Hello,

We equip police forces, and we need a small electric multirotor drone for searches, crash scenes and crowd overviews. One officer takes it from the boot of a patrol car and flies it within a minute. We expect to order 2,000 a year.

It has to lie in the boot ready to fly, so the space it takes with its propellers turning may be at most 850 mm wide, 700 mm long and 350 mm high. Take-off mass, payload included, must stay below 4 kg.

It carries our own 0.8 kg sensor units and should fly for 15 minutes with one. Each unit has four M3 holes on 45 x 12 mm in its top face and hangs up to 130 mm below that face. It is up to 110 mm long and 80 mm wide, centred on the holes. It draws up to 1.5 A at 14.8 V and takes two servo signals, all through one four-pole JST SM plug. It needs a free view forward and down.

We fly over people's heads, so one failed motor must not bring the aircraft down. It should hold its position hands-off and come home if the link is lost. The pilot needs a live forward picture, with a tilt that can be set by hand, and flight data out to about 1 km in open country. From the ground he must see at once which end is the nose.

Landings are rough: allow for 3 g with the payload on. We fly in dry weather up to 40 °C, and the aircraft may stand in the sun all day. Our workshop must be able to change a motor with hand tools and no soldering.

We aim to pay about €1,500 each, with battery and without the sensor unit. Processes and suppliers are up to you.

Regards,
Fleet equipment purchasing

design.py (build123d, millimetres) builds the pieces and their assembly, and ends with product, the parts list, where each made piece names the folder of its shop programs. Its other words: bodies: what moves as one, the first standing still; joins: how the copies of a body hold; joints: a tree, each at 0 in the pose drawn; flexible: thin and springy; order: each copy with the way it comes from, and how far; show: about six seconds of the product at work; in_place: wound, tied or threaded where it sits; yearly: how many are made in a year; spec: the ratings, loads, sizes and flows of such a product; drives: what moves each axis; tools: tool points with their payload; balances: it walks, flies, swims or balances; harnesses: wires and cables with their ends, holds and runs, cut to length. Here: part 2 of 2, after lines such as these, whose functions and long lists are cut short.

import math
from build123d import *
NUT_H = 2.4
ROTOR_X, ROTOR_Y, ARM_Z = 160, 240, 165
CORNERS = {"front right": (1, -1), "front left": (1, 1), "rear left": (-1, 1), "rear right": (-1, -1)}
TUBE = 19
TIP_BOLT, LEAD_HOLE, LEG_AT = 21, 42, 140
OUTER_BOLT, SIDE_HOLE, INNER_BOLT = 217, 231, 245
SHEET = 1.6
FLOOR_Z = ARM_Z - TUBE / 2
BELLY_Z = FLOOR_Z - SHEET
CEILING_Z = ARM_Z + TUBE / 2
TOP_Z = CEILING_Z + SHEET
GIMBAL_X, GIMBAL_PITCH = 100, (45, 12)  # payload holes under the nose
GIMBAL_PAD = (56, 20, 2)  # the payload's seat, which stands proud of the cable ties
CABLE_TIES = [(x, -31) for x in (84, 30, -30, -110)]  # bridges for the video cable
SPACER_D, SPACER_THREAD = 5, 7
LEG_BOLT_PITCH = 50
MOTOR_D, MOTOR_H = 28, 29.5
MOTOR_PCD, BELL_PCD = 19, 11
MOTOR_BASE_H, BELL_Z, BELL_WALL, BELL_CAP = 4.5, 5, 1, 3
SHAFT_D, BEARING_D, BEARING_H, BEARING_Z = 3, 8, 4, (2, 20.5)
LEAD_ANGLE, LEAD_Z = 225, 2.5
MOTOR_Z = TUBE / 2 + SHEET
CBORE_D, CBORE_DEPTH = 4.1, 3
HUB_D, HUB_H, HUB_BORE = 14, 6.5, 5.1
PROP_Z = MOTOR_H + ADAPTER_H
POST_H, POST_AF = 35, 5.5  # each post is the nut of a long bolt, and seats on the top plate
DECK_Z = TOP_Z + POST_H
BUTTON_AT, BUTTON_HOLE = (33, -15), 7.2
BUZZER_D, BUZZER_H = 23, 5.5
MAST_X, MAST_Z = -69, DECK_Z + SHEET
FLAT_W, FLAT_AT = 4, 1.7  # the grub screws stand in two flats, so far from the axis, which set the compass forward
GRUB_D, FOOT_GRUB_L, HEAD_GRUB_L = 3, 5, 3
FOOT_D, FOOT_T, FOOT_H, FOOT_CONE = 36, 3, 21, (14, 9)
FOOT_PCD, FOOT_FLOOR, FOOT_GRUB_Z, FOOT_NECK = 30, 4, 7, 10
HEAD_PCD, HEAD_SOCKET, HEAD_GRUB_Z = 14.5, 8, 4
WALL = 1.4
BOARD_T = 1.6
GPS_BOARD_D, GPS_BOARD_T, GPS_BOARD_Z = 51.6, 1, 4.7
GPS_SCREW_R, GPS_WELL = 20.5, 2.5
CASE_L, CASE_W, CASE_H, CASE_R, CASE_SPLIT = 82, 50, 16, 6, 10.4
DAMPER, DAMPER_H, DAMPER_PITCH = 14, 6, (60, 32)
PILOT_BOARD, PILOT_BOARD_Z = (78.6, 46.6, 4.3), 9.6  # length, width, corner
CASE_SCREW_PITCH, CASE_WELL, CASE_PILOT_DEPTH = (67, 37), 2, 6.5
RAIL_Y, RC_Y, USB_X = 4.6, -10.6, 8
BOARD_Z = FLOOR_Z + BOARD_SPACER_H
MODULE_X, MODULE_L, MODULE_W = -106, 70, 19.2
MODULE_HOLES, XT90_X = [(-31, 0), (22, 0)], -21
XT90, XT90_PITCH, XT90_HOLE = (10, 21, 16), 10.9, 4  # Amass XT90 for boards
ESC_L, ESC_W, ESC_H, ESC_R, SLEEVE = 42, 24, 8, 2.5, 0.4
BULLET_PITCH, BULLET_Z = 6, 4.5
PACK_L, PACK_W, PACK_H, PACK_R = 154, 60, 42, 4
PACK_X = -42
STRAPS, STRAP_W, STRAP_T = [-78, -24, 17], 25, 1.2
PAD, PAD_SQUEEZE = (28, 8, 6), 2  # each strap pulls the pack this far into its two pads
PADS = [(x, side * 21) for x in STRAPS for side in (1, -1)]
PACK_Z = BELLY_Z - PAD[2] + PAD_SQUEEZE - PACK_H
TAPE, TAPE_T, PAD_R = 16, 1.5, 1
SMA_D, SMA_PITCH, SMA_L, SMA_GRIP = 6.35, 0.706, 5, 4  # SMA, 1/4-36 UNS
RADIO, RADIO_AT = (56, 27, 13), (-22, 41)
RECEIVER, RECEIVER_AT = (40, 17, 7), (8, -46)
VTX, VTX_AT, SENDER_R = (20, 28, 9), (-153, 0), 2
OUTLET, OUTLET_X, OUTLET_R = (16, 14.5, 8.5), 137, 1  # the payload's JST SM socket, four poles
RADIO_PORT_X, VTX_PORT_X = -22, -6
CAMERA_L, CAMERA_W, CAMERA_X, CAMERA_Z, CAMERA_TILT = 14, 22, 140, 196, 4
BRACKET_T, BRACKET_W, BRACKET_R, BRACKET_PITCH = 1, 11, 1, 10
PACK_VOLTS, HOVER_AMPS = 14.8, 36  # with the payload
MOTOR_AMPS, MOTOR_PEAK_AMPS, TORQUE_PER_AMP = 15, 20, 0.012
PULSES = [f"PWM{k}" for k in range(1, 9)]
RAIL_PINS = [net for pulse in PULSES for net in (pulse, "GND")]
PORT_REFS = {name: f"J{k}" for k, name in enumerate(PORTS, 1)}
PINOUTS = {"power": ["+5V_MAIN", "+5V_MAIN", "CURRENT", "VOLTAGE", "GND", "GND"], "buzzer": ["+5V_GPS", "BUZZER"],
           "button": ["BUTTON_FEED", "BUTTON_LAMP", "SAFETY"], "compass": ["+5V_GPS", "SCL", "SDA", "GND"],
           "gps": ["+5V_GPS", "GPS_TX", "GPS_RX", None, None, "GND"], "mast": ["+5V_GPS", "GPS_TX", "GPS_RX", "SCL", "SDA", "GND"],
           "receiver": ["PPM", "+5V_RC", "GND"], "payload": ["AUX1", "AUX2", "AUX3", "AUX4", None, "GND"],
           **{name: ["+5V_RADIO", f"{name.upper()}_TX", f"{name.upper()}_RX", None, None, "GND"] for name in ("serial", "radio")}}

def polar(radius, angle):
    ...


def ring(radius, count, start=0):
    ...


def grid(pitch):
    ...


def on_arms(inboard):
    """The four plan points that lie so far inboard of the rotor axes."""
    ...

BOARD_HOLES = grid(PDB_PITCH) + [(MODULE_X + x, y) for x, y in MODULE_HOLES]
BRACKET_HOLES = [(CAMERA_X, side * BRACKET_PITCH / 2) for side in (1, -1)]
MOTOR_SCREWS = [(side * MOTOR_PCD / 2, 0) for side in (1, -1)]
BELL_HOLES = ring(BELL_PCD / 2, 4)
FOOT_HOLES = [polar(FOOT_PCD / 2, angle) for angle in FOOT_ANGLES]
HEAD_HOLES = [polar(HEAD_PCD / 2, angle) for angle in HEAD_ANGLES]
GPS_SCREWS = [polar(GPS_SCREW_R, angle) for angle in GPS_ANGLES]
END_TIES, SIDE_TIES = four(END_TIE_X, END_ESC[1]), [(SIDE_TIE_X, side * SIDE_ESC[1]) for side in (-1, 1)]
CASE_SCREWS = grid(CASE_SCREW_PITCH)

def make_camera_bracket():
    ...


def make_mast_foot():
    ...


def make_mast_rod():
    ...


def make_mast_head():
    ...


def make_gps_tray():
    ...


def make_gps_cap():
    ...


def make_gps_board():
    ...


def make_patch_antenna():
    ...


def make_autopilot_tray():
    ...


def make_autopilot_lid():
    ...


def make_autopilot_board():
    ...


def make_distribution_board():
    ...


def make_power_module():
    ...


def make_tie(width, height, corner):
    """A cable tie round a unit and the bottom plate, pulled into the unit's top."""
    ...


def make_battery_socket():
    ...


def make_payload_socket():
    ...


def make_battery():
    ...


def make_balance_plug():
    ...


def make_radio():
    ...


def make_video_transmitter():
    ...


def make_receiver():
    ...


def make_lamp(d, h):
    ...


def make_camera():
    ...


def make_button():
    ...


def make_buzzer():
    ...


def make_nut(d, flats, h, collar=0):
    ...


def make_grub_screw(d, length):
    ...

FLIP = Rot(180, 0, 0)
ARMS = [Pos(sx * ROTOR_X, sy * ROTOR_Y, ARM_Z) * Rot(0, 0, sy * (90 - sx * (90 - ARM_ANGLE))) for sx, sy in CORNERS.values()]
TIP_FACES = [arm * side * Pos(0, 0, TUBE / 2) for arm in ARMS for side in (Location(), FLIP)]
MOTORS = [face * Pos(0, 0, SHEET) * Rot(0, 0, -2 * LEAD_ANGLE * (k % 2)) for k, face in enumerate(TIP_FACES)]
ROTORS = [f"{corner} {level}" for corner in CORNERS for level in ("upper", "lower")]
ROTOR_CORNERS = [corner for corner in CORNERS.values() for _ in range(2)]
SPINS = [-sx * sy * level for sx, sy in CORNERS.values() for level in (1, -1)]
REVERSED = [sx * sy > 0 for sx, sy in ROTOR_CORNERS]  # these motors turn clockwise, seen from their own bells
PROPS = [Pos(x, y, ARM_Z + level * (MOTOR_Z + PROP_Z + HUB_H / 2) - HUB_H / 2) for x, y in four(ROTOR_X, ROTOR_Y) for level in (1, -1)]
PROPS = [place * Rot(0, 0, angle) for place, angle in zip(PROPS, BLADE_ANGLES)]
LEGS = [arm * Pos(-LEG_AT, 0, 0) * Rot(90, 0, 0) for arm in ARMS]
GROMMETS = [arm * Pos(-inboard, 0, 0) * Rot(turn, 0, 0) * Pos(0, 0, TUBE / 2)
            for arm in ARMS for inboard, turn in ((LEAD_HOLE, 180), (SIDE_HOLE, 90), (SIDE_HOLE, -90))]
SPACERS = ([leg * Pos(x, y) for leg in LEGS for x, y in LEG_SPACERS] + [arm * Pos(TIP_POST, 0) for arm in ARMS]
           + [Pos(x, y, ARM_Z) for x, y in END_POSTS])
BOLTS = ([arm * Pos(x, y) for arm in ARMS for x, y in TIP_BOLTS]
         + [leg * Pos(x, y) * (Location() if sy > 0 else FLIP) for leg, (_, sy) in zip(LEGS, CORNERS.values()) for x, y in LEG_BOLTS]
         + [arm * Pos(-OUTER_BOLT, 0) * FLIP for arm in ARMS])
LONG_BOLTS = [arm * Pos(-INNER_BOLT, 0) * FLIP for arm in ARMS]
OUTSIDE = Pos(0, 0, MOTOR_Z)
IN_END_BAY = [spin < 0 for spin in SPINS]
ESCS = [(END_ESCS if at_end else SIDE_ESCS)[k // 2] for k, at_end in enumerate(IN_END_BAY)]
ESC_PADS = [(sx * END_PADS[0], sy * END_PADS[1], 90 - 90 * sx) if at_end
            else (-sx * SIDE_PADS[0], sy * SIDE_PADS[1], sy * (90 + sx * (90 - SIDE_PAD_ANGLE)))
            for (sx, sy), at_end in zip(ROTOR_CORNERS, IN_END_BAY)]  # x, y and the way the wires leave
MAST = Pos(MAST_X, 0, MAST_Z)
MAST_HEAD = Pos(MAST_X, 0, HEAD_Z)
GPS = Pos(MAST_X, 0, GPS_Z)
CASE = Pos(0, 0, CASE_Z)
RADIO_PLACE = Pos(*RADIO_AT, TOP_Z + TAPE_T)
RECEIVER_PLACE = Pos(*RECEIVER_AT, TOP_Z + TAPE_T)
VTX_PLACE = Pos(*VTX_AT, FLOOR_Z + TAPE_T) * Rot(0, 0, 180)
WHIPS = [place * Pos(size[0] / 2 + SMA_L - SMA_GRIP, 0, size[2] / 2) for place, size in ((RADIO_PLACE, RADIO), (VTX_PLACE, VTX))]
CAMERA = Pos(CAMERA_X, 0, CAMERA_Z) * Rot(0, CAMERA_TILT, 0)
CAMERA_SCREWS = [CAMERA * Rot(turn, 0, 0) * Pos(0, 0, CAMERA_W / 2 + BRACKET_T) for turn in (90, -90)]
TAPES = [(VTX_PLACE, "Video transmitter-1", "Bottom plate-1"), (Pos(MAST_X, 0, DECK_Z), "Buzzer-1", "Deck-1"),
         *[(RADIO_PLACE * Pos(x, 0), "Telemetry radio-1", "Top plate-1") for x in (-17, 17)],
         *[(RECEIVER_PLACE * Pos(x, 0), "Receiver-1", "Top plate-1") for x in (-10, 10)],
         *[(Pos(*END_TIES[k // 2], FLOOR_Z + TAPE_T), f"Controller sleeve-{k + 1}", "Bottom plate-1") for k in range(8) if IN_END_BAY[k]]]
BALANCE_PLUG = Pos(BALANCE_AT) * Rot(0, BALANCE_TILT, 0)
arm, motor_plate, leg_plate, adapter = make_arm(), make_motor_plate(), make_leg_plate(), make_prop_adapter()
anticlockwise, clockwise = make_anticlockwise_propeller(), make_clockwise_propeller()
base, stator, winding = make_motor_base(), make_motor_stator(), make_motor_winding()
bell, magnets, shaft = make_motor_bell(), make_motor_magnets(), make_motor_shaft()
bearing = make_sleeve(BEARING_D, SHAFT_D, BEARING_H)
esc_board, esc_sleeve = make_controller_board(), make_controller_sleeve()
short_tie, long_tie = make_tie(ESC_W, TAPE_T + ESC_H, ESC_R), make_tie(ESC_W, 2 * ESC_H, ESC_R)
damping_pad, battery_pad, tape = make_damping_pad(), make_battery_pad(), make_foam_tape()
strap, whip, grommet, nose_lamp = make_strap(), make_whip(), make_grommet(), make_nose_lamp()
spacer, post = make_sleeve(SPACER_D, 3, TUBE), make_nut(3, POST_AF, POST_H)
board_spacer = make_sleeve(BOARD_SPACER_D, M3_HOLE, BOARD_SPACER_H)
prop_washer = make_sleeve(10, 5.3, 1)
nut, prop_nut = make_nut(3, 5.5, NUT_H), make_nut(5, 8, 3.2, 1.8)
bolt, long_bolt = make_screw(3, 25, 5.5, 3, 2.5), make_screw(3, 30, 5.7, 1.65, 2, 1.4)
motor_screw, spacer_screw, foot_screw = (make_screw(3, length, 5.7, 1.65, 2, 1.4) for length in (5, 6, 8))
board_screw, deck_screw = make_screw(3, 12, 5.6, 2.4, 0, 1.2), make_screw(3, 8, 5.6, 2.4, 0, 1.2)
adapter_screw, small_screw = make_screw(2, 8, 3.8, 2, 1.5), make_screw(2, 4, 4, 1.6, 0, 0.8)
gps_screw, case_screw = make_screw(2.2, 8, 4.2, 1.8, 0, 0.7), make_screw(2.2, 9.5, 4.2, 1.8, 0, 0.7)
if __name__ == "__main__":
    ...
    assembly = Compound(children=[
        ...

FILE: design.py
        *[place * grommet for place in GROMMETS],  # Grommet
        *[place * motor_plate for place in TIP_FACES],  # Motor plate
        *[leg * Pos(0, 0, z) * leg_plate for leg in LEGS for z in (TUBE / 2, -MOTOR_Z)],  # Leg plate
        *[place * Pos(0, 0, -TUBE / 2) * spacer for place in SPACERS],  # Spacer
        *[place * side * OUTSIDE * spacer_screw for place in SPACERS for side in (Location(), FLIP)],  # Spacer screw
        *[place * OUTSIDE * bolt for place in BOLTS],  # Frame bolt
        *[place * OUTSIDE * long_bolt for place in LONG_BOLTS],  # Long bolt
        *[place * FLIP * OUTSIDE * nut for place in BOLTS],  # Nut
        *[Pos(x, y, TOP_Z) * post for x, y in on_arms(INNER_BOLT)],  # Deck post
        *[Pos(x, y, MAST_Z) * deck_screw for x, y in on_arms(INNER_BOLT)],  # Deck screw

        *[place * base for place in MOTORS],  # Motor base
        *[place * stator for place in MOTORS],  # Motor stator
        *[place * winding for place in MOTORS],  # Motor winding
        *[place * Pos(0, 0, z) * bearing for place in MOTORS for z in BEARING_Z],  # Motor bearing
        *[place * bell for place in MOTORS],  # Motor bell
        *[place * magnets for place in MOTORS],  # Motor magnets
        *[place * shaft for place in MOTORS],  # Motor shaft
        *[face * Pos(x, y) * FLIP * motor_screw for face in TIP_FACES for x, y in MOTOR_SCREWS],  # Motor screw
        *[place * Pos(0, 0, MOTOR_H) * adapter for place in MOTORS],  # Prop adapter
        *[place * Pos(x, y, PROP_Z - CBORE_DEPTH) * adapter_screw for place in MOTORS for x, y in BELL_HOLES],  # Adapter screw
        *[place * anticlockwise for place, spin in zip(PROPS, SPINS) if spin > 0],  # Anticlockwise propeller
        *[place * clockwise for place, spin in zip(PROPS, SPINS) if spin < 0],  # Clockwise propeller
        *[place * Pos(0, 0, PROP_Z + HUB_H) * prop_washer for place in MOTORS],  # Prop washer
        *[place * Pos(0, 0, PROP_Z + HUB_H + 1) * prop_nut for place in MOTORS],  # Prop nut

        Pos(0, 0, BOARD_Z) * make_distribution_board(),  # Distribution board-1
        Pos(MODULE_X, 0, BOARD_Z) * make_power_module(),  # Power module-1
        Pos(MODULE_X + XT90_X, 0, BOARD_Z) * make_battery_socket(),  # Battery socket-1
        *[Pos(x, y, FLOOR_Z) * board_spacer for x, y in BOARD_HOLES],  # Board spacer
        *[Pos(x, y, BELLY_Z) * FLIP * board_screw for x, y in BOARD_HOLES],  # Board screw
        *[Pos(x, y, BOARD_Z + BOARD_T) * nut for x, y in BOARD_HOLES],  # Board nut
        *[place * esc_board for place in ESCS],  # Speed controller
        *[place * esc_sleeve for place in ESCS],  # Controller sleeve
        *[Pos(x, y, FLOOR_Z) * Rot(0, 0, 180 * (y < 0)) * short_tie for x, y in END_TIES],  # Short tie
        *[Pos(x, y, FLOOR_Z) * Rot(0, 0, 180 * (y < 0)) * long_tie for x, y in SIDE_TIES],  # Long tie
        Pos(OUTLET_X, 0, FLOOR_Z) * make_payload_socket(),  # Payload socket-1
        Pos(OUTLET_X, 0, FLOOR_Z) * make_tie(*OUTLET[1:], OUTLET_R),  # Socket tie-1
        Pos(PACK_X, 0, PACK_Z) * make_battery(),  # Battery-1
        BALANCE_PLUG * make_balance_plug(),  # Balance plug-1
        *[Pos(x, y, BELLY_Z - PAD[2]) * battery_pad for x, y in PADS],  # Battery pad
        *[Pos(x, 0, PACK_Z) * strap for x in STRAPS],  # Battery strap

        *[Pos(x, y, TOP_Z) * damping_pad for x, y in grid(DAMPER_PITCH)],  # Damping pad
        CASE * make_autopilot_tray(),  # Autopilot tray-1
        CASE * Pos(0, 0, PILOT_BOARD_Z) * make_autopilot_board(),  # Autopilot board-1
        CASE * make_autopilot_lid(),  # Autopilot lid-1
        *[CASE * Pos(x, y, CASE_H - CASE_WELL) * case_screw for x, y in CASE_SCREWS],  # Case screw

        MAST * make_mast_foot(),  # Mast foot-1
        *[MAST * Pos(x, y, FOOT_T) * foot_screw for x, y in FOOT_HOLES],  # Foot screw
        *[MAST * Pos(x, y, -SHEET) * FLIP * nut for x, y in FOOT_HOLES],  # Nut
        MAST * Pos(0, 0, FOOT_FLOOR) * make_mast_rod(),  # Mast rod-1
        MAST_HEAD * make_mast_head(),  # Mast head-1
        MAST * Pos(-FLAT_AT - FOOT_GRUB_L, 0, FOOT_GRUB_Z) * Rot(0, -90, 0) * make_grub_screw(GRUB_D, FOOT_GRUB_L),  # Foot grub screw-1
        MAST_HEAD * Pos(-FLAT_AT - HEAD_GRUB_L, 0, HEAD_GRUB_Z) * Rot(0, -90, 0) * make_grub_screw(GRUB_D, HEAD_GRUB_L),  # Head grub screw-1
        GPS * make_gps_tray(),  # GPS tray-1
        *[GPS * Pos(x, y, WALL) * small_screw for x, y in HEAD_HOLES],  # Small screw
        GPS * Pos(0, 0, GPS_BOARD_Z) * make_gps_board(),  # GPS board-1
        GPS * Pos(0, 0, GPS_BOARD_Z + GPS_BOARD_T) * make_patch_antenna(),  # Patch antenna-1
        GPS * make_gps_cap(),  # GPS cap-1
        *[GPS * Pos(x, y, GPS_WELL) * FLIP * gps_screw for x, y in GPS_SCREWS],  # GPS screw

        Pos(MAST_X, 0, DECK_Z - TAPE_T) * make_buzzer(),  # Buzzer-1
        Pos(*BUTTON_AT, DECK_Z) * make_button(),  # Safety button-1
        Pos(*BUTTON_AT, DECK_Z + 5.5) * make_lamp(5.5, 6),  # Button lens-1
        Pos(*BUTTON_AT, MAST_Z) * make_nut(7, 10, 2),  # Button nut-1
        RADIO_PLACE * make_radio(),  # Telemetry radio-1
        RECEIVER_PLACE * make_receiver(),  # Receiver-1
        RECEIVER_PLACE * Pos(11, -RECEIVER[1] / 2, RECEIVER[2] / 2) * Rot(90, 0, 0) * make_lamp(3.5, 1.5),  # Receiver lens-1
        VTX_PLACE * make_video_transmitter(),  # Video transmitter-1
        Pos(*VTX_AT, FLOOR_Z) * make_tie(VTX[1], TAPE_T + VTX[2], SENDER_R),  # Transmitter tie-1
        WHIPS[0] * whip,  # Whip antenna-1
        WHIPS[1] * whip,  # Video antenna-1
        *[place * Pos(0, 0, -TAPE_T) * tape for place, _, _ in TAPES],  # Foam tape
        Pos(CAMERA_X, 0, TOP_Z) * make_camera_bracket(),  # Camera bracket-1
        *[Pos(x, y, CEILING_Z) * FLIP * spacer_screw for x, y in BRACKET_HOLES],  # Spacer screw
        *[Pos(x, y, TOP_Z + BRACKET_T) * nut for x, y in BRACKET_HOLES],  # Nut
        CAMERA * make_camera(),  # Camera-1
        *[place * small_screw for place in CAMERA_SCREWS],  # Small screw
    ])

UP, DOWN = [0, 0, 1], [0, 0, -1]
ARM_NAMES = ["Front arm-1", "Front arm-2", "Rear arm-1", "Rear arm-2"]
PROP_NAMES = [f"{'Anticlockwise' if spin > 0 else 'Clockwise'} propeller-{k // 2 + 1}" for k, spin in enumerate(SPINS)]


def one(piece, index):
    return f"{piece}-{index + 1}"


def some(piece, first, count, step=1):
    return [one(piece, first + k * step) for k in range(count)]


def point(place, x=0, y=0, z=0):
    return [round(v, 3) for v in (place * Pos(x, y, z)).position]


def way(place, x=0, y=0, z=0):
    return [round(v, 6) for v in ((place * Pos(x, y, z)).position - place.position).normalized()]


def put(copies, direction, travel=30):
    return {"put": [copies] if isinstance(copies, str) else copies, "from": direction, "travel": travel}


def thread(d, pitch, start, end, male=False):
    return {"male": male, "d": d, "pitch": pitch, "from": list(start), "to": list(end)}


def sma_socket(size):
    return [thread(SMA_D, SMA_PITCH, (size[0] / 2, 0, size[2] / 2), (size[0] / 2 + SMA_L, 0, size[2] / 2), True)]


def stator_parts(k):
    return [one("Motor base", k), one("Motor stator", k), one("Motor winding", k), *some("Motor bearing", 2 * k, 2)]


def bell_parts(k):
    return [one("Motor bell", k), one("Motor magnets", k), one("Motor shaft", k)]


def drive_steps(k):
    out, back = way(MOTORS[k], z=1), way(MOTORS[k], z=-1)
    return {"group": f"{ROTORS[k]} drive", "steps": [
        {"put": stator_parts(k) + bell_parts(k)},
        put(one("Prop adapter", k), out), put(some("Adapter screw", 4 * k, 4), out),
        put(one("Motor plate", k), back), put(some("Motor screw", 2 * k, 2), back)]}


def leg_steps(a, corner):
    right, left = way(LEGS[a], z=1), way(LEGS[a], z=-1)
    return {"group": f"{corner} leg", "steps": [
        {"put": [one("Leg plate", 2 * a)]},
        put(some("Spacer", 3 * a, 3), left), put(some("Spacer screw", 6 * a, 3, 2), right),
        put(one("Leg plate", 2 * a + 1), left), put(some("Spacer screw", 6 * a + 1, 3, 2), left)]}


def arm_steps(a, corner):
    tip, leg_bolt = 3 * len(LEGS) + a, 2 * len(ARMS) + 2 * a
    return {"group": f"{corner} arm", "steps": [
        {"put": [ARM_NAMES[a]]},
        *[put(one("Grommet", g), way(GROMMETS[g], z=1), 10) for g in range(3 * a, 3 * a + 3)],
        *([put(one("Nose lamp", a), DOWN)] if a < 2 else []),
        put(f"@{corner} upper drive", UP), put(one("Spacer", tip), DOWN), put(one("Spacer screw", 2 * tip), UP),
        put(f"@{corner} lower drive", DOWN), put(one("Spacer screw", 2 * tip + 1), DOWN),
        put(some("Frame bolt", 2 * a, 2), UP), put(some("Nut", 2 * a, 2), DOWN),
        put(f"@{corner} leg", DOWN), put(some("Frame bolt", leg_bolt, 2), way(BOLTS[leg_bolt], z=1)),
        put(some("Nut", leg_bolt, 2), way(BOLTS[leg_bolt], z=-1))]}


def end(copy, by, place, at, out, row=(0, 1, 0), **more):
    return {"on": copy, "by": by, "at": point(place, *at), "out": way(place, *out), "row": way(place, *row), **more}


def port(name):
    return {"board": "Autopilot board-1", "ref": PORT_REFS[name], "keyed": "by the lead's length and the name beside the socket"}


def signal_wires(first, first_pins, second, second_pins, amps=0.1, size="AWG28", colour="white"):
    """One wire for each pin of the first plug whose net the second has too."""
    colours = {"GND": "black", **{net: "red" for net in first_pins if net and net.startswith("+")}}
    return [[net, f"{first}.{k}", f"{second}.{k if first_pins == second_pins else second_pins.index(net) + 1}",
             f"{size} {colours.get(net, colour)}", amps if net in colours else 0.01]
            for k, net in enumerate(first_pins, 1) if net and net in second_pins]


def phase_leads(k):
    """Two harnesses. The motor's own leads go in at the arm's underside and plug into extensions, which run along a corner
    of the tube past the bolts and out at its root. For a reversed motor, V and W are crossed at the controller."""
    arm, (sx, sy), lower, name = ARMS[k // 2], ROTOR_CORNERS[k], k % 2, ROTORS[k].capitalize()
    side, lane = 1 if lower else -1, 5.3
    outside = [(-17, -13, -15), (-26, -8, -20), (-34, 0, -19)] if lower else [(-17, -18, 11), (-19, -20, -2), (-23, -19, -15), (-32, -12, -21), (-38, -5, -17)]
    entry = [(-LEAD_HOLE, 2.6 * side, -TUBE / 2), (-LEAD_HOLE - 8, 3.5 * side, -2)]
    inside = [*[(-inboard, lane * side, -lane) for inboard in (LEG_AT - LEG_BOLT_PITCH / 2, LEG_AT + LEG_BOLT_PITCH / 2, 200)],
              (-OUTER_BOLT, lane * side, -2), (6 - SIDE_HOLE, 5 * side, 0), (-SIDE_HOLE, side * TUBE / 2, 0)]
    high = CEILING_Z - 4.5
    bay = [(70, 25, high - 1), (85, 19, high), (110, 13, high), (128, 12, high), (137, 16, high - 3)] if IN_END_BAY[k] else []
    lead, after = polar(1, LEAD_ANGLE), one("Nut", k)
    bullets = {"by": "bullet", "at": point(arm, -BULLETS_AT, 4 * side), "row": UP, "pitch": 5}
    sockets = (1, 3, 2) if REVERSED[k] else (1, 2, 3)
    return [
        {"name": f"{name} motor leads", "after": after,
         "ends": {"motor": end(one("Motor base", k), "lead", MOTORS[k], (*polar(MOTOR_D / 2, LEAD_ANGLE), LEAD_Z), (*lead, 0), (-lead[1], lead[0], 0)),
                  "tip": {**bullets, "out": way(arm, x=1), "mates": f"{name} phases.tip"}},
         "runs": [{"via": ["motor", MOTOR_LEADS[lower], *[point(arm, *p) for p in outside + entry], "tip"], "dressed": True}],
         "wires": [[f"{phase}{k + 1}", f"motor.{pin}", f"tip.{pin}", "AWG18 silicone red", MOTOR_AMPS] for pin, phase in enumerate(PHASES, 1)]},
        {"name": f"{name} phases", "after": after,
         "ends": {"tip": {**bullets, "out": way(arm, x=-1), "mates": f"{name} motor leads.tip"},
                  "esc": end(one("Speed controller", k), "bullet", ESCS[k], (ESC_L / 2, 0, BULLET_Z), (1, 0, 0), pitch=BULLET_PITCH,
                             after=f"@{list(CORNERS)[k // 2]} arm")},
         "runs": [{"via": ["tip", EXTENSIONS[IN_END_BAY[k]], *[point(arm, *p) for p in inside], *[[sx * x, sy * y, z] for x, y, z in bay], "esc"],
                   "dressed": True}],
         "wires": [[f"{phase}{k + 1}", f"tip.{pin}", f"esc.{sockets[pin - 1]}", f"AWG18 silicone {colour}", MOTOR_AMPS]
                   for pin, (phase, colour) in enumerate(PHASES.items(), 1)]}]


def controller_leads(k):
    (sx, sy), (_, _, angle), level = ROTOR_CORNERS[k], ESC_PADS[k], ESCS[k].position.Z + ESC_H / 2
    through = [(63, 17, level + 1), (54, 8.5, ARM_Z - 3), (42, 10.5, ARM_Z)] if IN_END_BAY[k] else [(-35, 34, level), (-28, 25, (level + ARM_Z) / 2)]
    return {"name": f"{ROTORS[k].capitalize()} controller", "after": LOOM_DONE,
            "ends": {"esc": end(one("Speed controller", k), "lead", ESCS[k], (-ESC_L / 2, 0, ESC_H / 2), (-1, 0, 0), (0, -1, 0)),
                     "pdb": {"board": "Distribution board-1", "ref": f"J{k + 1}", "out": [*polar(1, angle), 0.4]}},
            "runs": [["esc", CONTROLLER_LENGTHS[IN_END_BAY[k]], *[[sx * x, sy * y, z] for x, y, z in through], "pdb"]],
            "wires": [["VBAT", "esc.1", "pdb.1", "AWG16 silicone red", MOTOR_AMPS], [PULSES[k], "esc.2", "pdb.2", "AWG26 white", 0.01],
                      ["GND", "esc.3", "pdb.3", "AWG16 silicone black", MOTOR_AMPS]]}


# Supply rails
#   14.8 V: pack > XT90 > power module > AWG10 > distribution board > AWG16 > eight 20 A controllers. It carries 36 A in a laden hover,
#     and at most 80 A, which leaves each motor 13.8 A (the controllers then run at 70% duty).
#     All its wires are 200 C silicone; the AWG10 leads warm by 33 K at 80 A in the rotor wash.
#   5.3 V, 2.25 A: power module > DF13 cable > autopilot; its processors take this or USB through diodes, so that neither feeds the other
#   5 V, three outlets of 0.5 A, each behind its own current-limiting regulator: receiver; GPS, compass and buzzer; telemetry radio and serial port
#   3.3 V: regulators on the autopilot and GPS boards
#   14.8 V, fused at 1 A: power module > video transmitter, which gives the camera 5 V
#   14.8 V, fused at 2 A: distribution board > payload socket in the nose, which also has two pulses from the autopilot for tilt and shutter
# Each motor hangs on its own controller by three AWG18 leads; its pulse comes from the autopilot's rail through the distribution board.
# Plugged U, V, W to sockets 1, 2, 3, it turns anticlockwise seen from its bell; the front left and rear right pairs are plugged 1, 3, 2.
# There are no brakes or encoders. The output processor gives no pulses until the safety button is held; only the XT90 isolates the pack.
# As on other flight packs, no fuse or protection chip may cut the main rail in the air: the autopilot reads volts and amperes (to 170 A)
# from the power module, holds the pack's current to 80 A and lands at 14 V. A dead short on this rail is not guarded.
PHASES = {"U": "brown", "V": "black", "W": "grey"}  # colours of the extensions
BULLETS_AT = 76  # the motor's plugs are pushed in through the grommet, and drawn out there to change it
MOTOR_LEADS = [97, 72]  # upper, lower motor
EXTENSIONS, CONTROLLER_LENGTHS = [168, 240], [43, 58]  # to a side bay, to an end bay
LOOM_DONE = "Speed controller-8"  # both power boards are soldered to their leads on the bench, with their undersides free
PACK_END = Pos(PACK_X - PACK_L / 2, 0, PACK_Z)
UNDER_DECK = DECK_Z - 5.5
CELL_TAPS = ["GND", "CELL1", "CELL2", "CELL3", "PACK"]
HARNESSES = [
    *[harness for k in range(len(ROTORS)) for harness in phase_leads(k)],
    *[controller_leads(k) for k in range(len(ROTORS))],
    {"name": "Battery leads",
     "ends": {"pack": end("Battery-1", "lead", PACK_END, (0, -19, 28), (-1, 0, 0)),
              "module": end("Battery socket-1", "XT90", Pos(MODULE_X + XT90_X, 0, BOARD_Z), (0, 0, -XT90[2]), DOWN)},
     "runs": [{"via": ["pack", 110, [-148, -20, 135], [-162, -17, 131], [-168, -10, 120], [-162, -3, 110], [-145, 0, 105], "module"], "dressed": True}],
     "wires": [["GND", "pack.1", "module.1", "AWG10 silicone black", HOVER_AMPS], ["PACK", "pack.2", "module.2", "AWG10 silicone red", HOVER_AMPS]]},
    {"name": "Balance lead",
     "ends": {"pack": end("Battery-1", "lead", PACK_END, (0, 18, 33), (-1, 0, 0)),
              "plug": end("Balance plug-1", "JST XH 5", BALANCE_PLUG, (0, 0, 0), (1, 0, 0), drawn="Balance plug-1")},
     "runs": [["pack", 65, [-140, 15, 135], [-160, 4, 127], "plug"]],
     "wires": [[net, f"pack.{k}", f"plug.{k}", f"AWG24 silicone {'black' if net == 'GND' else 'red'}", 0.3] for k, net in enumerate(CELL_TAPS, 1)]},
    {"name": "Main leads", "after": LOOM_DONE,
     "ends": {"module": {"board": "Power module-1", "ref": "J2", "out": [1, 0, 0.4]}, "pdb": {"board": "Distribution board-1", "ref": "J9", "out": [-1, 0, 0.4]}},
     "runs": [["module", 55, "pdb"]],
     "wires": [["VBAT", "module.1", "pdb.1", "AWG10 silicone red", HOVER_AMPS], ["GND", "module.2", "pdb.2", "AWG10 silicone black", HOVER_AMPS]]},
    {"name": "Payload lead", "after": "Payload socket-1",
     "ends": {"socket": end("Payload socket-1", "JST SM 4", Pos(OUTLET_X, 0, FLOOR_Z), (-OUTLET[0] / 2, 0, OUTLET[2] / 2), (-1, 0, 0), drawn="Payload socket-1"),
              "pdb": {"board": "Distribution board-1", "ref": "J11"}, "pilot": {**port("payload"), "after": "@autopilot"}},
     "holds": {"floor": {"by": "tape", "on": "Bottom plate-1", "at": [GIMBAL_X, 0, FLOOR_Z + 1.6], "along": [-1, 0, 0]}},
     "runs": [["socket", 30, "floor", 75, "pdb"], ["floor", 110, [84, 0, 166], [74, 1, 179], [54, 6, 195], [42, 11, 203], [27, 17, UNDER_DECK], "pilot"]],
     "wires": [["PAYLOAD_FEED", "pdb.1", "socket.1", "AWG24 red", 1.5], ["GND", "pdb.2", "socket.2", "AWG24 black", 1.5],
               ["AUX1", "pilot.1", "socket.3", "AWG28 brown", 0.01], ["AUX2", "pilot.2", "socket.4", "AWG28 blue", 0.01]]},
    {"name": "Autopilot supply", "after": "@autopilot",
     "ends": {"module": {"board": "Power module-1", "ref": "J3"}, "pilot": port("power")},
     "runs": [["module", 115, [-103, -4, 177], [-85, -4, 179], [-68, -4, 180], [-62, -4, 194], [-48, -8, 201], [-30, -16, UNDER_DECK], "pilot"]],
     "wires": signal_wires("module", PINOUTS["power"], "pilot", PINOUTS["power"], 1)},
    {"name": "Pulse cable", "after": "Damping pad-1",
     "ends": {"pdb": {"board": "Distribution board-1", "ref": "J10"}, "rail": {"board": "Autopilot board-1", "ref": "J9", "after": "@autopilot"}},
     "runs": [["pdb", 85, [-6, 0, 177.5], [-20, 2, 179], [-54, RAIL_Y, 179], [-62, RAIL_Y, 184], "rail"]],
     "wires": [*signal_wires("pdb", PULSES, "rail", RAIL_PINS), ["GND", "pdb.9", "rail.2", "AWG28 black", 0.05], ["GND", "pdb.10", "rail.16", "AWG28 black", 0.05]]},
    {"name": "Receiver cable", "after": "Receiver-1",
     "ends": {"rx": end("Receiver-1", "Dupont 3", RECEIVER_PLACE, (-RECEIVER[0] / 2, 0, RECEIVER[2] / 2), (-1, 0, 0)),
              "pilot": {"board": "Autopilot board-1", "ref": "J10"}},
     "runs": [["rx", 65, [-42, -41, 182], [-58, -31, 185], [-63, -19, 189], "pilot"]],
     "wires": signal_wires("rx", PINOUTS["receiver"], "pilot", PINOUTS["receiver"], 0.06, "AWG26")},
    {"name": "Radio cable", "after": "Telemetry radio-1",
     "ends": {"radio": end("Telemetry radio-1", "DF13 6", RADIO_PLACE, (RADIO_PORT_X, 0, RADIO[2]), (0, 0, 1)), "pilot": port("radio")},
     "runs": [["radio", 65, [-37, 38, 200], [-15, 29, 202], [1, 21, UNDER_DECK], "pilot"]],
     "wires": signal_wires("radio", PINOUTS["radio"], "pilot", PINOUTS["radio"])},
    {"name": "Mast cable", "after": "Receiver-1",
     "ends": {"mast": {"board": "GPS board-1", "ref": "J1", "after": "Deck screw-1"}, "gps": port("gps"), "compass": port("compass")},
     "holds": {"high": {"by": "tape", "on": "Mast rod-1", "at": [MAST_X, 3.8, 274], "along": DOWN, "after": "Deck screw-1"},
               "low": {"tie": "Mast rod-1", "at": [MAST_X, 3.8, 240], "along": DOWN, "after": "Deck screw-1"},
               "fork": {"at": [-38, 11, UNDER_DECK], "along": [1, 0, 0]}},
     "runs": [["mast", 28, "high", 35, "low"],
              {"via": ["low", 85, [MAST_X, 13, 223], [MAST_X, 28, 212], [-64, 21, UNDER_DECK], [-52, 14, UNDER_DECK - 1], "fork"], "cover": "braid"},
              ["fork", 22, [-27, 15, UNDER_DECK], "compass"], ["fork", 36, [-15, 12, UNDER_DECK], "gps"]],
     "wires": signal_wires("mast", PINOUTS["mast"], "gps", PINOUTS["gps"], 0.06, colour="black")
     + signal_wires("mast", PINOUTS["mast"], "compass", [None, "SCL", "SDA"], colour="black")},
    {"name": "Buzzer lead", "after": "Receiver-1",
     "ends": {"buzzer": end("Buzzer-1", "lead", Pos(MAST_X, 0, DECK_Z), (BUZZER_D / 2, 0, -3), (1, 0, 0)), "pilot": port("buzzer")},
     "runs": [["buzzer", 80, [-35, 1, UNDER_DECK], [-10, 4, UNDER_DECK], [-5, -8, UNDER_DECK], "pilot"]],
     "wires": signal_wires("buzzer", PINOUTS["buzzer"], "pilot", PINOUTS["buzzer"], 0.01)},
    {"name": "Button lead", "after": "Receiver-1",
     "ends": {"button": end("Safety button-1", "lead", Pos(*BUTTON_AT, UNDER_DECK), (0, 5, 0), (0, 1, 0), (1, 0, 0)), "pilot": port("button")},
     "runs": [["button", 70, [32, 6, UNDER_DECK], [22, 11, UNDER_DECK], [13, 4, UNDER_DECK], [15, -10, UNDER_DECK], "pilot"]],
     "wires": signal_wires("button", PINOUTS["button"], "pilot", PINOUTS["button"], 0.01)},
    {"name": "Video cable", "after": "Deck post-1",
     "ends": {"camera": end("Camera-1", "lead", CAMERA, (-CAMERA_L / 2, 0, -8), (-1, 0, 0)), "module": {"board": "Power module-1", "ref": "J4"},
              "vtx": end("Video transmitter-1", "PicoBlade 5", VTX_PLACE, (VTX_PORT_X, 0, VTX[2]), (0, 0, 1))},
     "holds": {f"tie{k}": {"tie": "Top plate-1", "at": [x, y, TOP_Z + 1], "along": [-1, 0, 0]} for k, (x, y) in enumerate(CABLE_TIES, 1)},
     "runs": [["camera", 70, [114, -3, 186], [100, -24, 179], "tie1", 60, "tie2", 65, "tie3", 85, "tie4", 60, [-130, -22, 178], [-145, -6, 178], "vtx"],
              ["vtx", 75, [-144, 2, 178], [-122, 3, 178], [-98, -1, 178], "module"]],
     "wires": [["VIDEO_FEED", "module.1", "vtx.1", "AWG28 red", 0.25], ["GND", "module.2", "vtx.2", "AWG28 black", 0.25],
               ["CAMERA_5V", "vtx.3", "camera.1", "AWG28 red", 0.12], ["GND", "vtx.4", "camera.2", "AWG28 black", 0.12],
               ["VIDEO", "vtx.5", "camera.3", "AWG28 yellow", 0.01]]},
]

LAMINATE = {"material": "FR4", "finish": "black plastic"}  # glass-epoxy without copper, masked black, with bare edges
BLACK_ALLOY = {"material": "aluminium 6061-T6", "finish": "#1c1c1e anodised aluminium"}
STAINLESS = {"material": "stainless steel 304", "finish": "steel"}
WHIP = {"finish": "black plastic", "grams": 10, "threads": [thread(SMA_D, SMA_PITCH, (0, 0, 0), (SMA_GRIP, 0, 0))]}
MOTOR = "brushless outrunner motor 2216, 800 rpm/V, 14.8 V 20 A"
ESC = "brushless speed controller 20 A, 2 to 4 cells, sleeved"
PACK = "lithium polymer battery pack 4S 14.8 V 10 Ah 100 A"
BUTTON = "lit safety push button 3.3 V 10 mA, M7 bush"
RC_RECEIVER = "2.4 GHz receiver with PPM output and its aerial, 5 V 0.3 W"

LOWER_ESCS = [k for k, place in enumerate(ESCS) if place.position.Z < FLOOR_Z + 1]
UPPER_ESCS = [k for k in range(8) if k not in LOWER_ESCS]
ESC_TIES = [one("Short tie", k // 2) if IN_END_BAY[k] else one("Long tie", place.position.Y > 0) for k, place in enumerate(ESCS)]

product = {
    "name": "Coaxial eight-rotor police drone",
    "yearly": 2000,
    "pieces": {
        "Bottom plate": {"folder": "bottom_plate", **LAMINATE},
        "Payload pad": {"folder": "payload_pad", **LAMINATE},
        "Top plate": {"folder": "top_plate", **LAMINATE},
        "Deck": {"folder": "deck", **LAMINATE, "finish": "#b9c2b4 plastic"},
        "Motor plate": {"folder": "motor_plate", **LAMINATE},
        "Leg plate": {"folder": "leg_plate", **LAMINATE},
        "Front arm": {"folder": "arm", "material": "aluminium 6063-T6", "finish": "#33309c anodised aluminium"},
        "Rear arm": {"folder": "arm", "material": "aluminium 6063-T6", "finish": BLACK_ALLOY["finish"]},
        "Prop adapter": {"folder": "prop_adapter", **BLACK_ALLOY},
        "Anticlockwise propeller": {"folder": "anticlockwise_propeller", "material": "PA6-GF30", "finish": "#8d8474 plastic"},
        "Clockwise propeller": {"folder": "clockwise_propeller", "material": "PA6-GF30", "finish": "#8d8474 plastic"},
        "Mast foot": {"folder": "mast_foot", **BLACK_ALLOY},
        "Mast rod": {"folder": "mast_rod", **BLACK_ALLOY},
        "Mast head": {"folder": "mast_head", **BLACK_ALLOY},
        "GPS tray": {"folder": "gps_tray", "material": "ASA", "finish": "black plastic"},
        "GPS cap": {"folder": "gps_cap", "material": "ASA", "finish": "black plastic"},
        "GPS board": {"folder": "gps_board", "material": "FR4"},
        "Autopilot tray": {"folder": "autopilot_tray", "material": "ASA", "finish": "black plastic"},
        "Autopilot lid": {"folder": "autopilot_lid", "material": "ASA", "finish": "black plastic"},
        "Autopilot board": {"folder": "autopilot_board", "material": "FR4"},
        "Distribution board": {"folder": "distribution_board", "material": "FR4"},
        "Power module": {"folder": "power_module", "material": "FR4"},
        "Camera bracket": {"folder": "camera_bracket", "material": "aluminium 5052-H32", "finish": BLACK_ALLOY["finish"]},
        "Damping pad": {"folder": "damping_pad", "material": "foam", "finish": "black foam"},
        "Battery pad": {"folder": "battery_pad", "material": "foam", "finish": "black foam"},
        "Foam tape": {"folder": "foam_tape", "material": "foam", "finish": "black foam"},

        "Motor base": {"bought": MOTOR, **BLACK_ALLOY, "grams": 8,
                       "threads": [thread(3, 0.5, (x, y, 0), (x, y, MOTOR_BASE_H)) for x, y in ring(MOTOR_PCD / 2, 4)]},
        "Motor stator": {"bought": MOTOR, "material": "electrical steel M270-35A", "finish": "steel", "grams": 19},
        "Motor winding": {"bought": MOTOR, "material": "copper", "finish": "copper", "grams": 12},
        "Motor bearing": {"bought": MOTOR, "material": "bearing steel 100Cr6", "finish": "steel", "grams": 0.8},
        "Motor bell": {"bought": MOTOR, "material": "steel", "finish": "black paint", "grams": 17,
                       "threads": [thread(2, 0.4, (x, y, MOTOR_H), (x, y, MOTOR_H - BELL_CAP)) for x, y in BELL_HOLES]},
        "Motor magnets": {"bought": MOTOR, "material": "steel", "finish": "chrome", "grams": 11},
        "Motor shaft": {"bought": MOTOR, "material": "hardened shaft steel", "finish": "steel", "grams": 1.8},
        "Speed controller": {"bought": ESC, "material": "FR4", "finish": "green plastic", "grams": 14},
        "Controller sleeve": {"bought": ESC, "material": "PVC", "finish": "black plastic", "grams": 1},
        "Battery": {"bought": PACK, "finish": "#16171f plastic", "grams": 800},
        "Balance plug": {"bought": PACK, "material": "PA6", "finish": "white plastic", "grams": 0.5},  # hangs on its lead
        "Battery socket": {"bought": "XT90 connector for boards, male, 45 A, 90 A in bursts", "material": "PA6", "finish": "#d99a1e plastic", "grams": 6},
        "Payload socket": {"bought": "JST SM connector housing, four poles", "material": "PA6", "finish": "black plastic", "grams": 1},
        "Battery strap": {"bought": "hook-and-loop strap 25 x 300", "material": "fabric", "finish": "black fabric", "grams": 6},
        "Telemetry radio": {"bought": "433 MHz telemetry radio, 5 V 0.5 W", "finish": "black plastic", "grams": 16, "threads": sma_socket(RADIO)},
        "Video transmitter": {"bought": "5.8 GHz video transmitter in a finned case, 7 to 24 V 3 W, 5 V camera output", **BLACK_ALLOY, "grams": 14,
                              "threads": sma_socket(VTX)},
        "Whip antenna": {"bought": "433 MHz helical whip antenna, 50 ohm, with SMA elbow", **WHIP},
        "Video antenna": {"bought": "5.8 GHz sleeve dipole whip antenna, 50 ohm, with SMA elbow", **WHIP},
        "Receiver": {"bought": RC_RECEIVER, "finish": "black plastic", "grams": 6},
        "Receiver lens": {"bought": RC_RECEIVER, "finish": "red plastic", "grams": 0.1},
        "Camera": {"bought": "analogue camera with M12 lens, 5 V 0.6 W", "finish": "black plastic", "grams": 20,
                   "threads": [thread(2, 0.4, (0, side * CAMERA_W / 2, 0), (0, side * (CAMERA_W / 2 - 5), 0)) for side in (1, -1)]},
        "Safety button": {"bought": BUTTON, "finish": "black plastic", "grams": 2, "threads": [thread(7, 0.75, (0, 0, 0), (0, 0, 5.5), True)]},
        "Button lens": {"bought": BUTTON, "finish": "#ff6a1e plastic", "grams": 0.2},
        "Button nut": {"bought": "panel nut M7 x 0.75", "finish": "blackened steel", "grams": 0.7, "threads": [thread(7, 0.75, (0, 0, 0), (0, 0, 2))]},
        "Buzzer": {"bought": "piezo buzzer 23 mm, 5 V 10 mA", "finish": "black plastic", "grams": 3},
        "Nose lamp": {"bought": "white strobe lamp for drones, with its own rechargeable cell, switch and adhesive back", "finish": "white plastic", "grams": 10},
        "Patch antenna": {"bought": "ceramic GPS patch antenna 25 x 25 x 4", "material": "ceramic", "finish": "#c9a98a plastic", "grams": 9},

        "Grommet": {"bought": "open grommet 13 x 11 for 1.2 mm sheet", "material": "rubber EPDM", "finish": "black rubber"},
        **{name: {"bought": f"cable tie 3.6 x {length}", "material": "PA6", "finish": "black plastic", "flexible": True}
           for name, length in (("Short tie", 100), ("Socket tie", 100), ("Long tie", 150), ("Transmitter tie", 150))},
        "Spacer": {"bought": "round threaded spacer M3 x 19", **BLACK_ALLOY,
                   "threads": [thread(3, 0.5, (0, 0, 0), (0, 0, SPACER_THREAD)), thread(3, 0.5, (0, 0, TUBE), (0, 0, TUBE - SPACER_THREAD))]},
        "Deck post": {"bought": "hexagon threaded spacer M3 x 35, aluminium", **BLACK_ALLOY,
                      "threads": [thread(3, 0.5, (0, 0, 0), (0, 0, 10)), thread(3, 0.5, (0, 0, POST_H), (0, 0, POST_H - 10))]},
        "Board spacer": {"bought": "plain spacer 6 x 3.2 x 5, nylon", "material": "PA6", "finish": "white plastic"},
        "Frame bolt": {"bought": "ISO4762 M3x25", **STAINLESS},
        "Long bolt": {"bought": "ISO7380 M3x30", **STAINLESS},
        "Nut": {"bought": "ISO4032 M3", **STAINLESS},
        "Motor screw": {"bought": "ISO7380 M3x5", **STAINLESS},
        "Spacer screw": {"bought": "ISO7380 M3x6", **STAINLESS},
        "Foot screw": {"bought": "ISO7380 M3x8", **STAINLESS},
        "Adapter screw": {"bought": "ISO4762 M2x8", **STAINLESS},
        "Small screw": {"bought": "ISO7045 M2x4", **STAINLESS},
        "Foot grub screw": {"bought": "ISO4026 M3x5", **STAINLESS},
        "Head grub screw": {"bought": "ISO4026 M3x3", **STAINLESS},
        "Deck screw": {"bought": "ISO7045 M3x8", "material": "PA6", "finish": "black plastic"},
        "Board screw": {"bought": "ISO7045 M3x12", "material": "PA6", "finish": "black plastic"},
        "Board nut": {"bought": "nylon hexagon nut M3", "material": "PA6", "finish": "white plastic", "threads": [thread(3, 0.5, (0, 0, 0), (0, 0, NUT_H))]},
        "GPS screw": {"bought": "TAPPING 2.2x8"},
        "Case screw": {"bought": "TAPPING 2.2x9.5"},
        "Prop washer": {"bought": "ISO7089 M5", **STAINLESS},
        "Prop nut": {"bought": "low nylon-insert nut M5 to DIN 985", "material": "stainless steel 304", "finish": "blackened steel",
                     "threads": [thread(5, 0.8, (0, 0, 0), (0, 0, 5))]},
    },
    "bodies": {
        "frame": ["Bottom plate-1"],
        **{f"{rotor} rotor": [*bell_parts(k), one("Prop adapter", k), *some("Adapter screw", 4 * k, 4), PROP_NAMES[k],
                              one("Prop washer", k), one("Prop nut", k)] for k, rotor in enumerate(ROTORS)},
    },
    # The camera's tilt is set by hand and clamped by its two screws, and the whips swivel on their nuts: all are drawn fixed
    "joints": [{"name": rotor, "type": "hinge", "on": "frame", "moves": f"{rotor} rotor", "at": point(place, z=MOTOR_H / 2), "axis": UP}
               for rotor, place in zip(ROTORS, MOTORS)],
    "drives": [{"joint": rotor, "by": [one("Motor base", k), one("Motor bell", k)], "rated": TORQUE_PER_AMP * MOTOR_AMPS,
                "peak": TORQUE_PER_AMP * MOTOR_PEAK_AMPS, "speed": 48000} for k, rotor in enumerate(ROTORS)],  # 8000 rpm under load
    "tools": [{"on": "Payload pad-1", "at": [GIMBAL_X, 0, BELLY_Z - GIMBAL_PAD[2]], "payload_kg": 0.8}],
    "balances": True,
    "joins": [
        ["Patch antenna-1", "GPS board-1", "glue"],  # on its adhesive back; its pin is soldered as well
        ["Payload pad-1", "Bottom plate-1", "glue"],  # the payload's bolts pass through both
        ["Battery socket-1", "Power module-1", "solder"],
        *[[tie, other, "tie"] for tie, unit in (("Transmitter tie-1", "Video transmitter-1"), ("Socket tie-1", "Payload socket-1"))
          for other in (unit, "Bottom plate-1")],
        *[[one("Grommet", g), ARM_NAMES[g // 3], "snap"] for g in range(len(GROMMETS))],
        *[[one("Nose lamp", a), ARM_NAMES[a], "glue"] for a in range(2)],
        *[[one("Foam tape", k), other, "glue"] for k, (_, unit, plate) in enumerate(TAPES) for other in (unit, plate)],
        *[[pad, other, "glue"] for pad in some("Damping pad", 0, 4) for other in ("Top plate-1", "Autopilot tray-1")],
        *[[pad, "Bottom plate-1", "glue"] for pad in some("Battery pad", 0, len(PADS))],
        *[[strap, other, "tie"] for strap in some("Battery strap", 0, len(STRAPS)) for other in ("Battery-1", "Bottom plate-1")],
        *[[tie, one("Controller sleeve", k), "tie"] for k, tie in enumerate(ESC_TIES)],
        *[[tie, "Bottom plate-1", "tie"] for tie in sorted(set(ESC_TIES))],
    ],
    "harnesses": HARNESSES,
    # Metal threads are set with medium thread locker, but for the propeller nuts, which lock by their inserts and take 1.5 N m.
    # The bolts through the arms take 0.4 N m, as more would dent the tube, and the grub screws 0.3 N m.
    # Each motor's direction is checked before the propellers go on; its plugs at the controller lie in the body's open sides.
    "order": [
        *[drive_steps(k) for k in range(len(ROTORS))],
        *[leg_steps(a, corner) for a, corner in enumerate(CORNERS)],
        *[arm_steps(a, corner) for a, corner in enumerate(CORNERS)],
        {"group": "top", "steps": [
            {"put": ["Top plate-1"]}, put("Camera bracket-1", UP), put(some("Spacer screw", 40, 2), DOWN), put(some("Nut", 24, 2), UP),
            put("Camera-1", UP), *[put(one("Small screw", 3 + k), way(place, z=1)) for k, place in enumerate(CAMERA_SCREWS)]]},
        {"group": "autopilot", "steps": [
            {"put": ["Autopilot tray-1"]}, put("Autopilot board-1", UP), put("Autopilot lid-1", UP), put(some("Case screw", 0, 4), UP)]},
        {"group": "gps board", "steps": [  # the patch's pin is soldered while the board's underside is free
            {"put": ["GPS board-1"]}, put("Patch antenna-1", UP)]},
        {"group": "gps", "steps": [
            {"put": ["Mast head-1"]}, put("GPS tray-1", UP), put(some("Small screw", 0, 3), UP), put("@gps board", UP),
            put("GPS cap-1", UP), put(some("GPS screw", 0, 3), DOWN)]},
        {"group": "deck", "steps": [
            {"put": ["Deck-1"]}, put("Mast foot-1", UP), put(some("Foot screw", 0, 4), UP), put(some("Nut", 20, 4), DOWN),
            put("Foam tape-2", DOWN), put("Buzzer-1", DOWN), put(["Safety button-1", "Button lens-1"], DOWN), put("Button nut-1", UP),
            put("Mast rod-1", UP), put("Foot grub screw-1", [-1, 0, 0]), put("@gps", UP), put("Head grub screw-1", [-1, 0, 0])]},
        {"group": "power loom", "steps": [
            {"put": ["Power module-1"]}, put("Battery socket-1", DOWN), put("Distribution board-1", UP),
            *[put([one("Speed controller", k), one("Controller sleeve", k)], UP) for k in LOWER_ESCS + UPPER_ESCS]]},

        {"put": ["Bottom plate-1"]},
        put("Payload pad-1", DOWN), put(some("Battery pad", 0, len(PADS)), DOWN), put(some("Board screw", 0, 6), DOWN),
        {"put": some("Battery strap", 0, len(STRAPS)), "in_place": "threaded"},
        put(some("Board spacer", 0, 6), UP), put(["Foam tape-1", *some("Foam tape", 6, 4)], UP),
        put("@power loom", UP), put(some("Board nut", 0, 6), UP), put(["Video transmitter-1", "Payload socket-1"], UP),
        {"put": [*sorted(set(ESC_TIES)), "Transmitter tie-1", "Socket tie-1"], "in_place": "tied"},
        put(some("Spacer", 16, 4), UP), put(some("Spacer screw", 33, 4, 2), DOWN),
        *[put(f"@{corner} arm", way(arm, x=1), 80) for corner, arm in zip(CORNERS, ARMS)],
        put(some("Frame bolt", 16, 4) + some("Long bolt", 0, 4), DOWN, 40),
        put("@top", UP), put(some("Nut", 16, 4), UP), put(some("Spacer screw", 32, 4, 2), UP),
        put(some("Deck post", 0, 4), UP),
        put(some("Damping pad", 0, 4) + some("Foam tape", 2, 4), UP), put("@autopilot", UP, 50),
        put("Telemetry radio-1", UP, 50), put(["Receiver-1", "Receiver lens-1"], UP, 50),
        put("@deck", UP), put(some("Deck screw", 0, 4), UP),
        *[put(name, way(place, x=1), 10) for name, place in zip(("Whip antenna-1", "Video antenna-1"), WHIPS)],
        *[put(names[level::2], direction) for level, direction in enumerate((UP, DOWN))
          for names in (PROP_NAMES, some("Prop washer", 0, 8), some("Prop nut", 0, 8))],
        put(["Battery-1", "Balance plug-1"], [1, 0, 0], 330),  # slid into the slack straps, which are then drawn tight
    ],
    "show": [
        {"light": True, "seconds": 0.5},
        {"move": {rotor: 360 * spin for rotor, spin in zip(ROTORS, SPINS)}, "seconds": 1.5},
        {"move": {rotor: 3600 * spin for rotor, spin in zip(ROTORS, SPINS)}, "seconds": 4, "steady": True},
    ],
    "spec": {"grams": 2580, "volts": 14.8, "watts": 530, "run_hours": 0.25,
             "loads": [{"on": "Bottom plate-1", "newtons": 24, "way": DOWN, "at": [GIMBAL_X, 0, BELLY_Z]},  # the payload at 3 g
                       {"on": "Front arm-1", "newtons": 25, "way": UP, "at": point(ARMS[0])}]},  # a pair of rotors at full speed
}
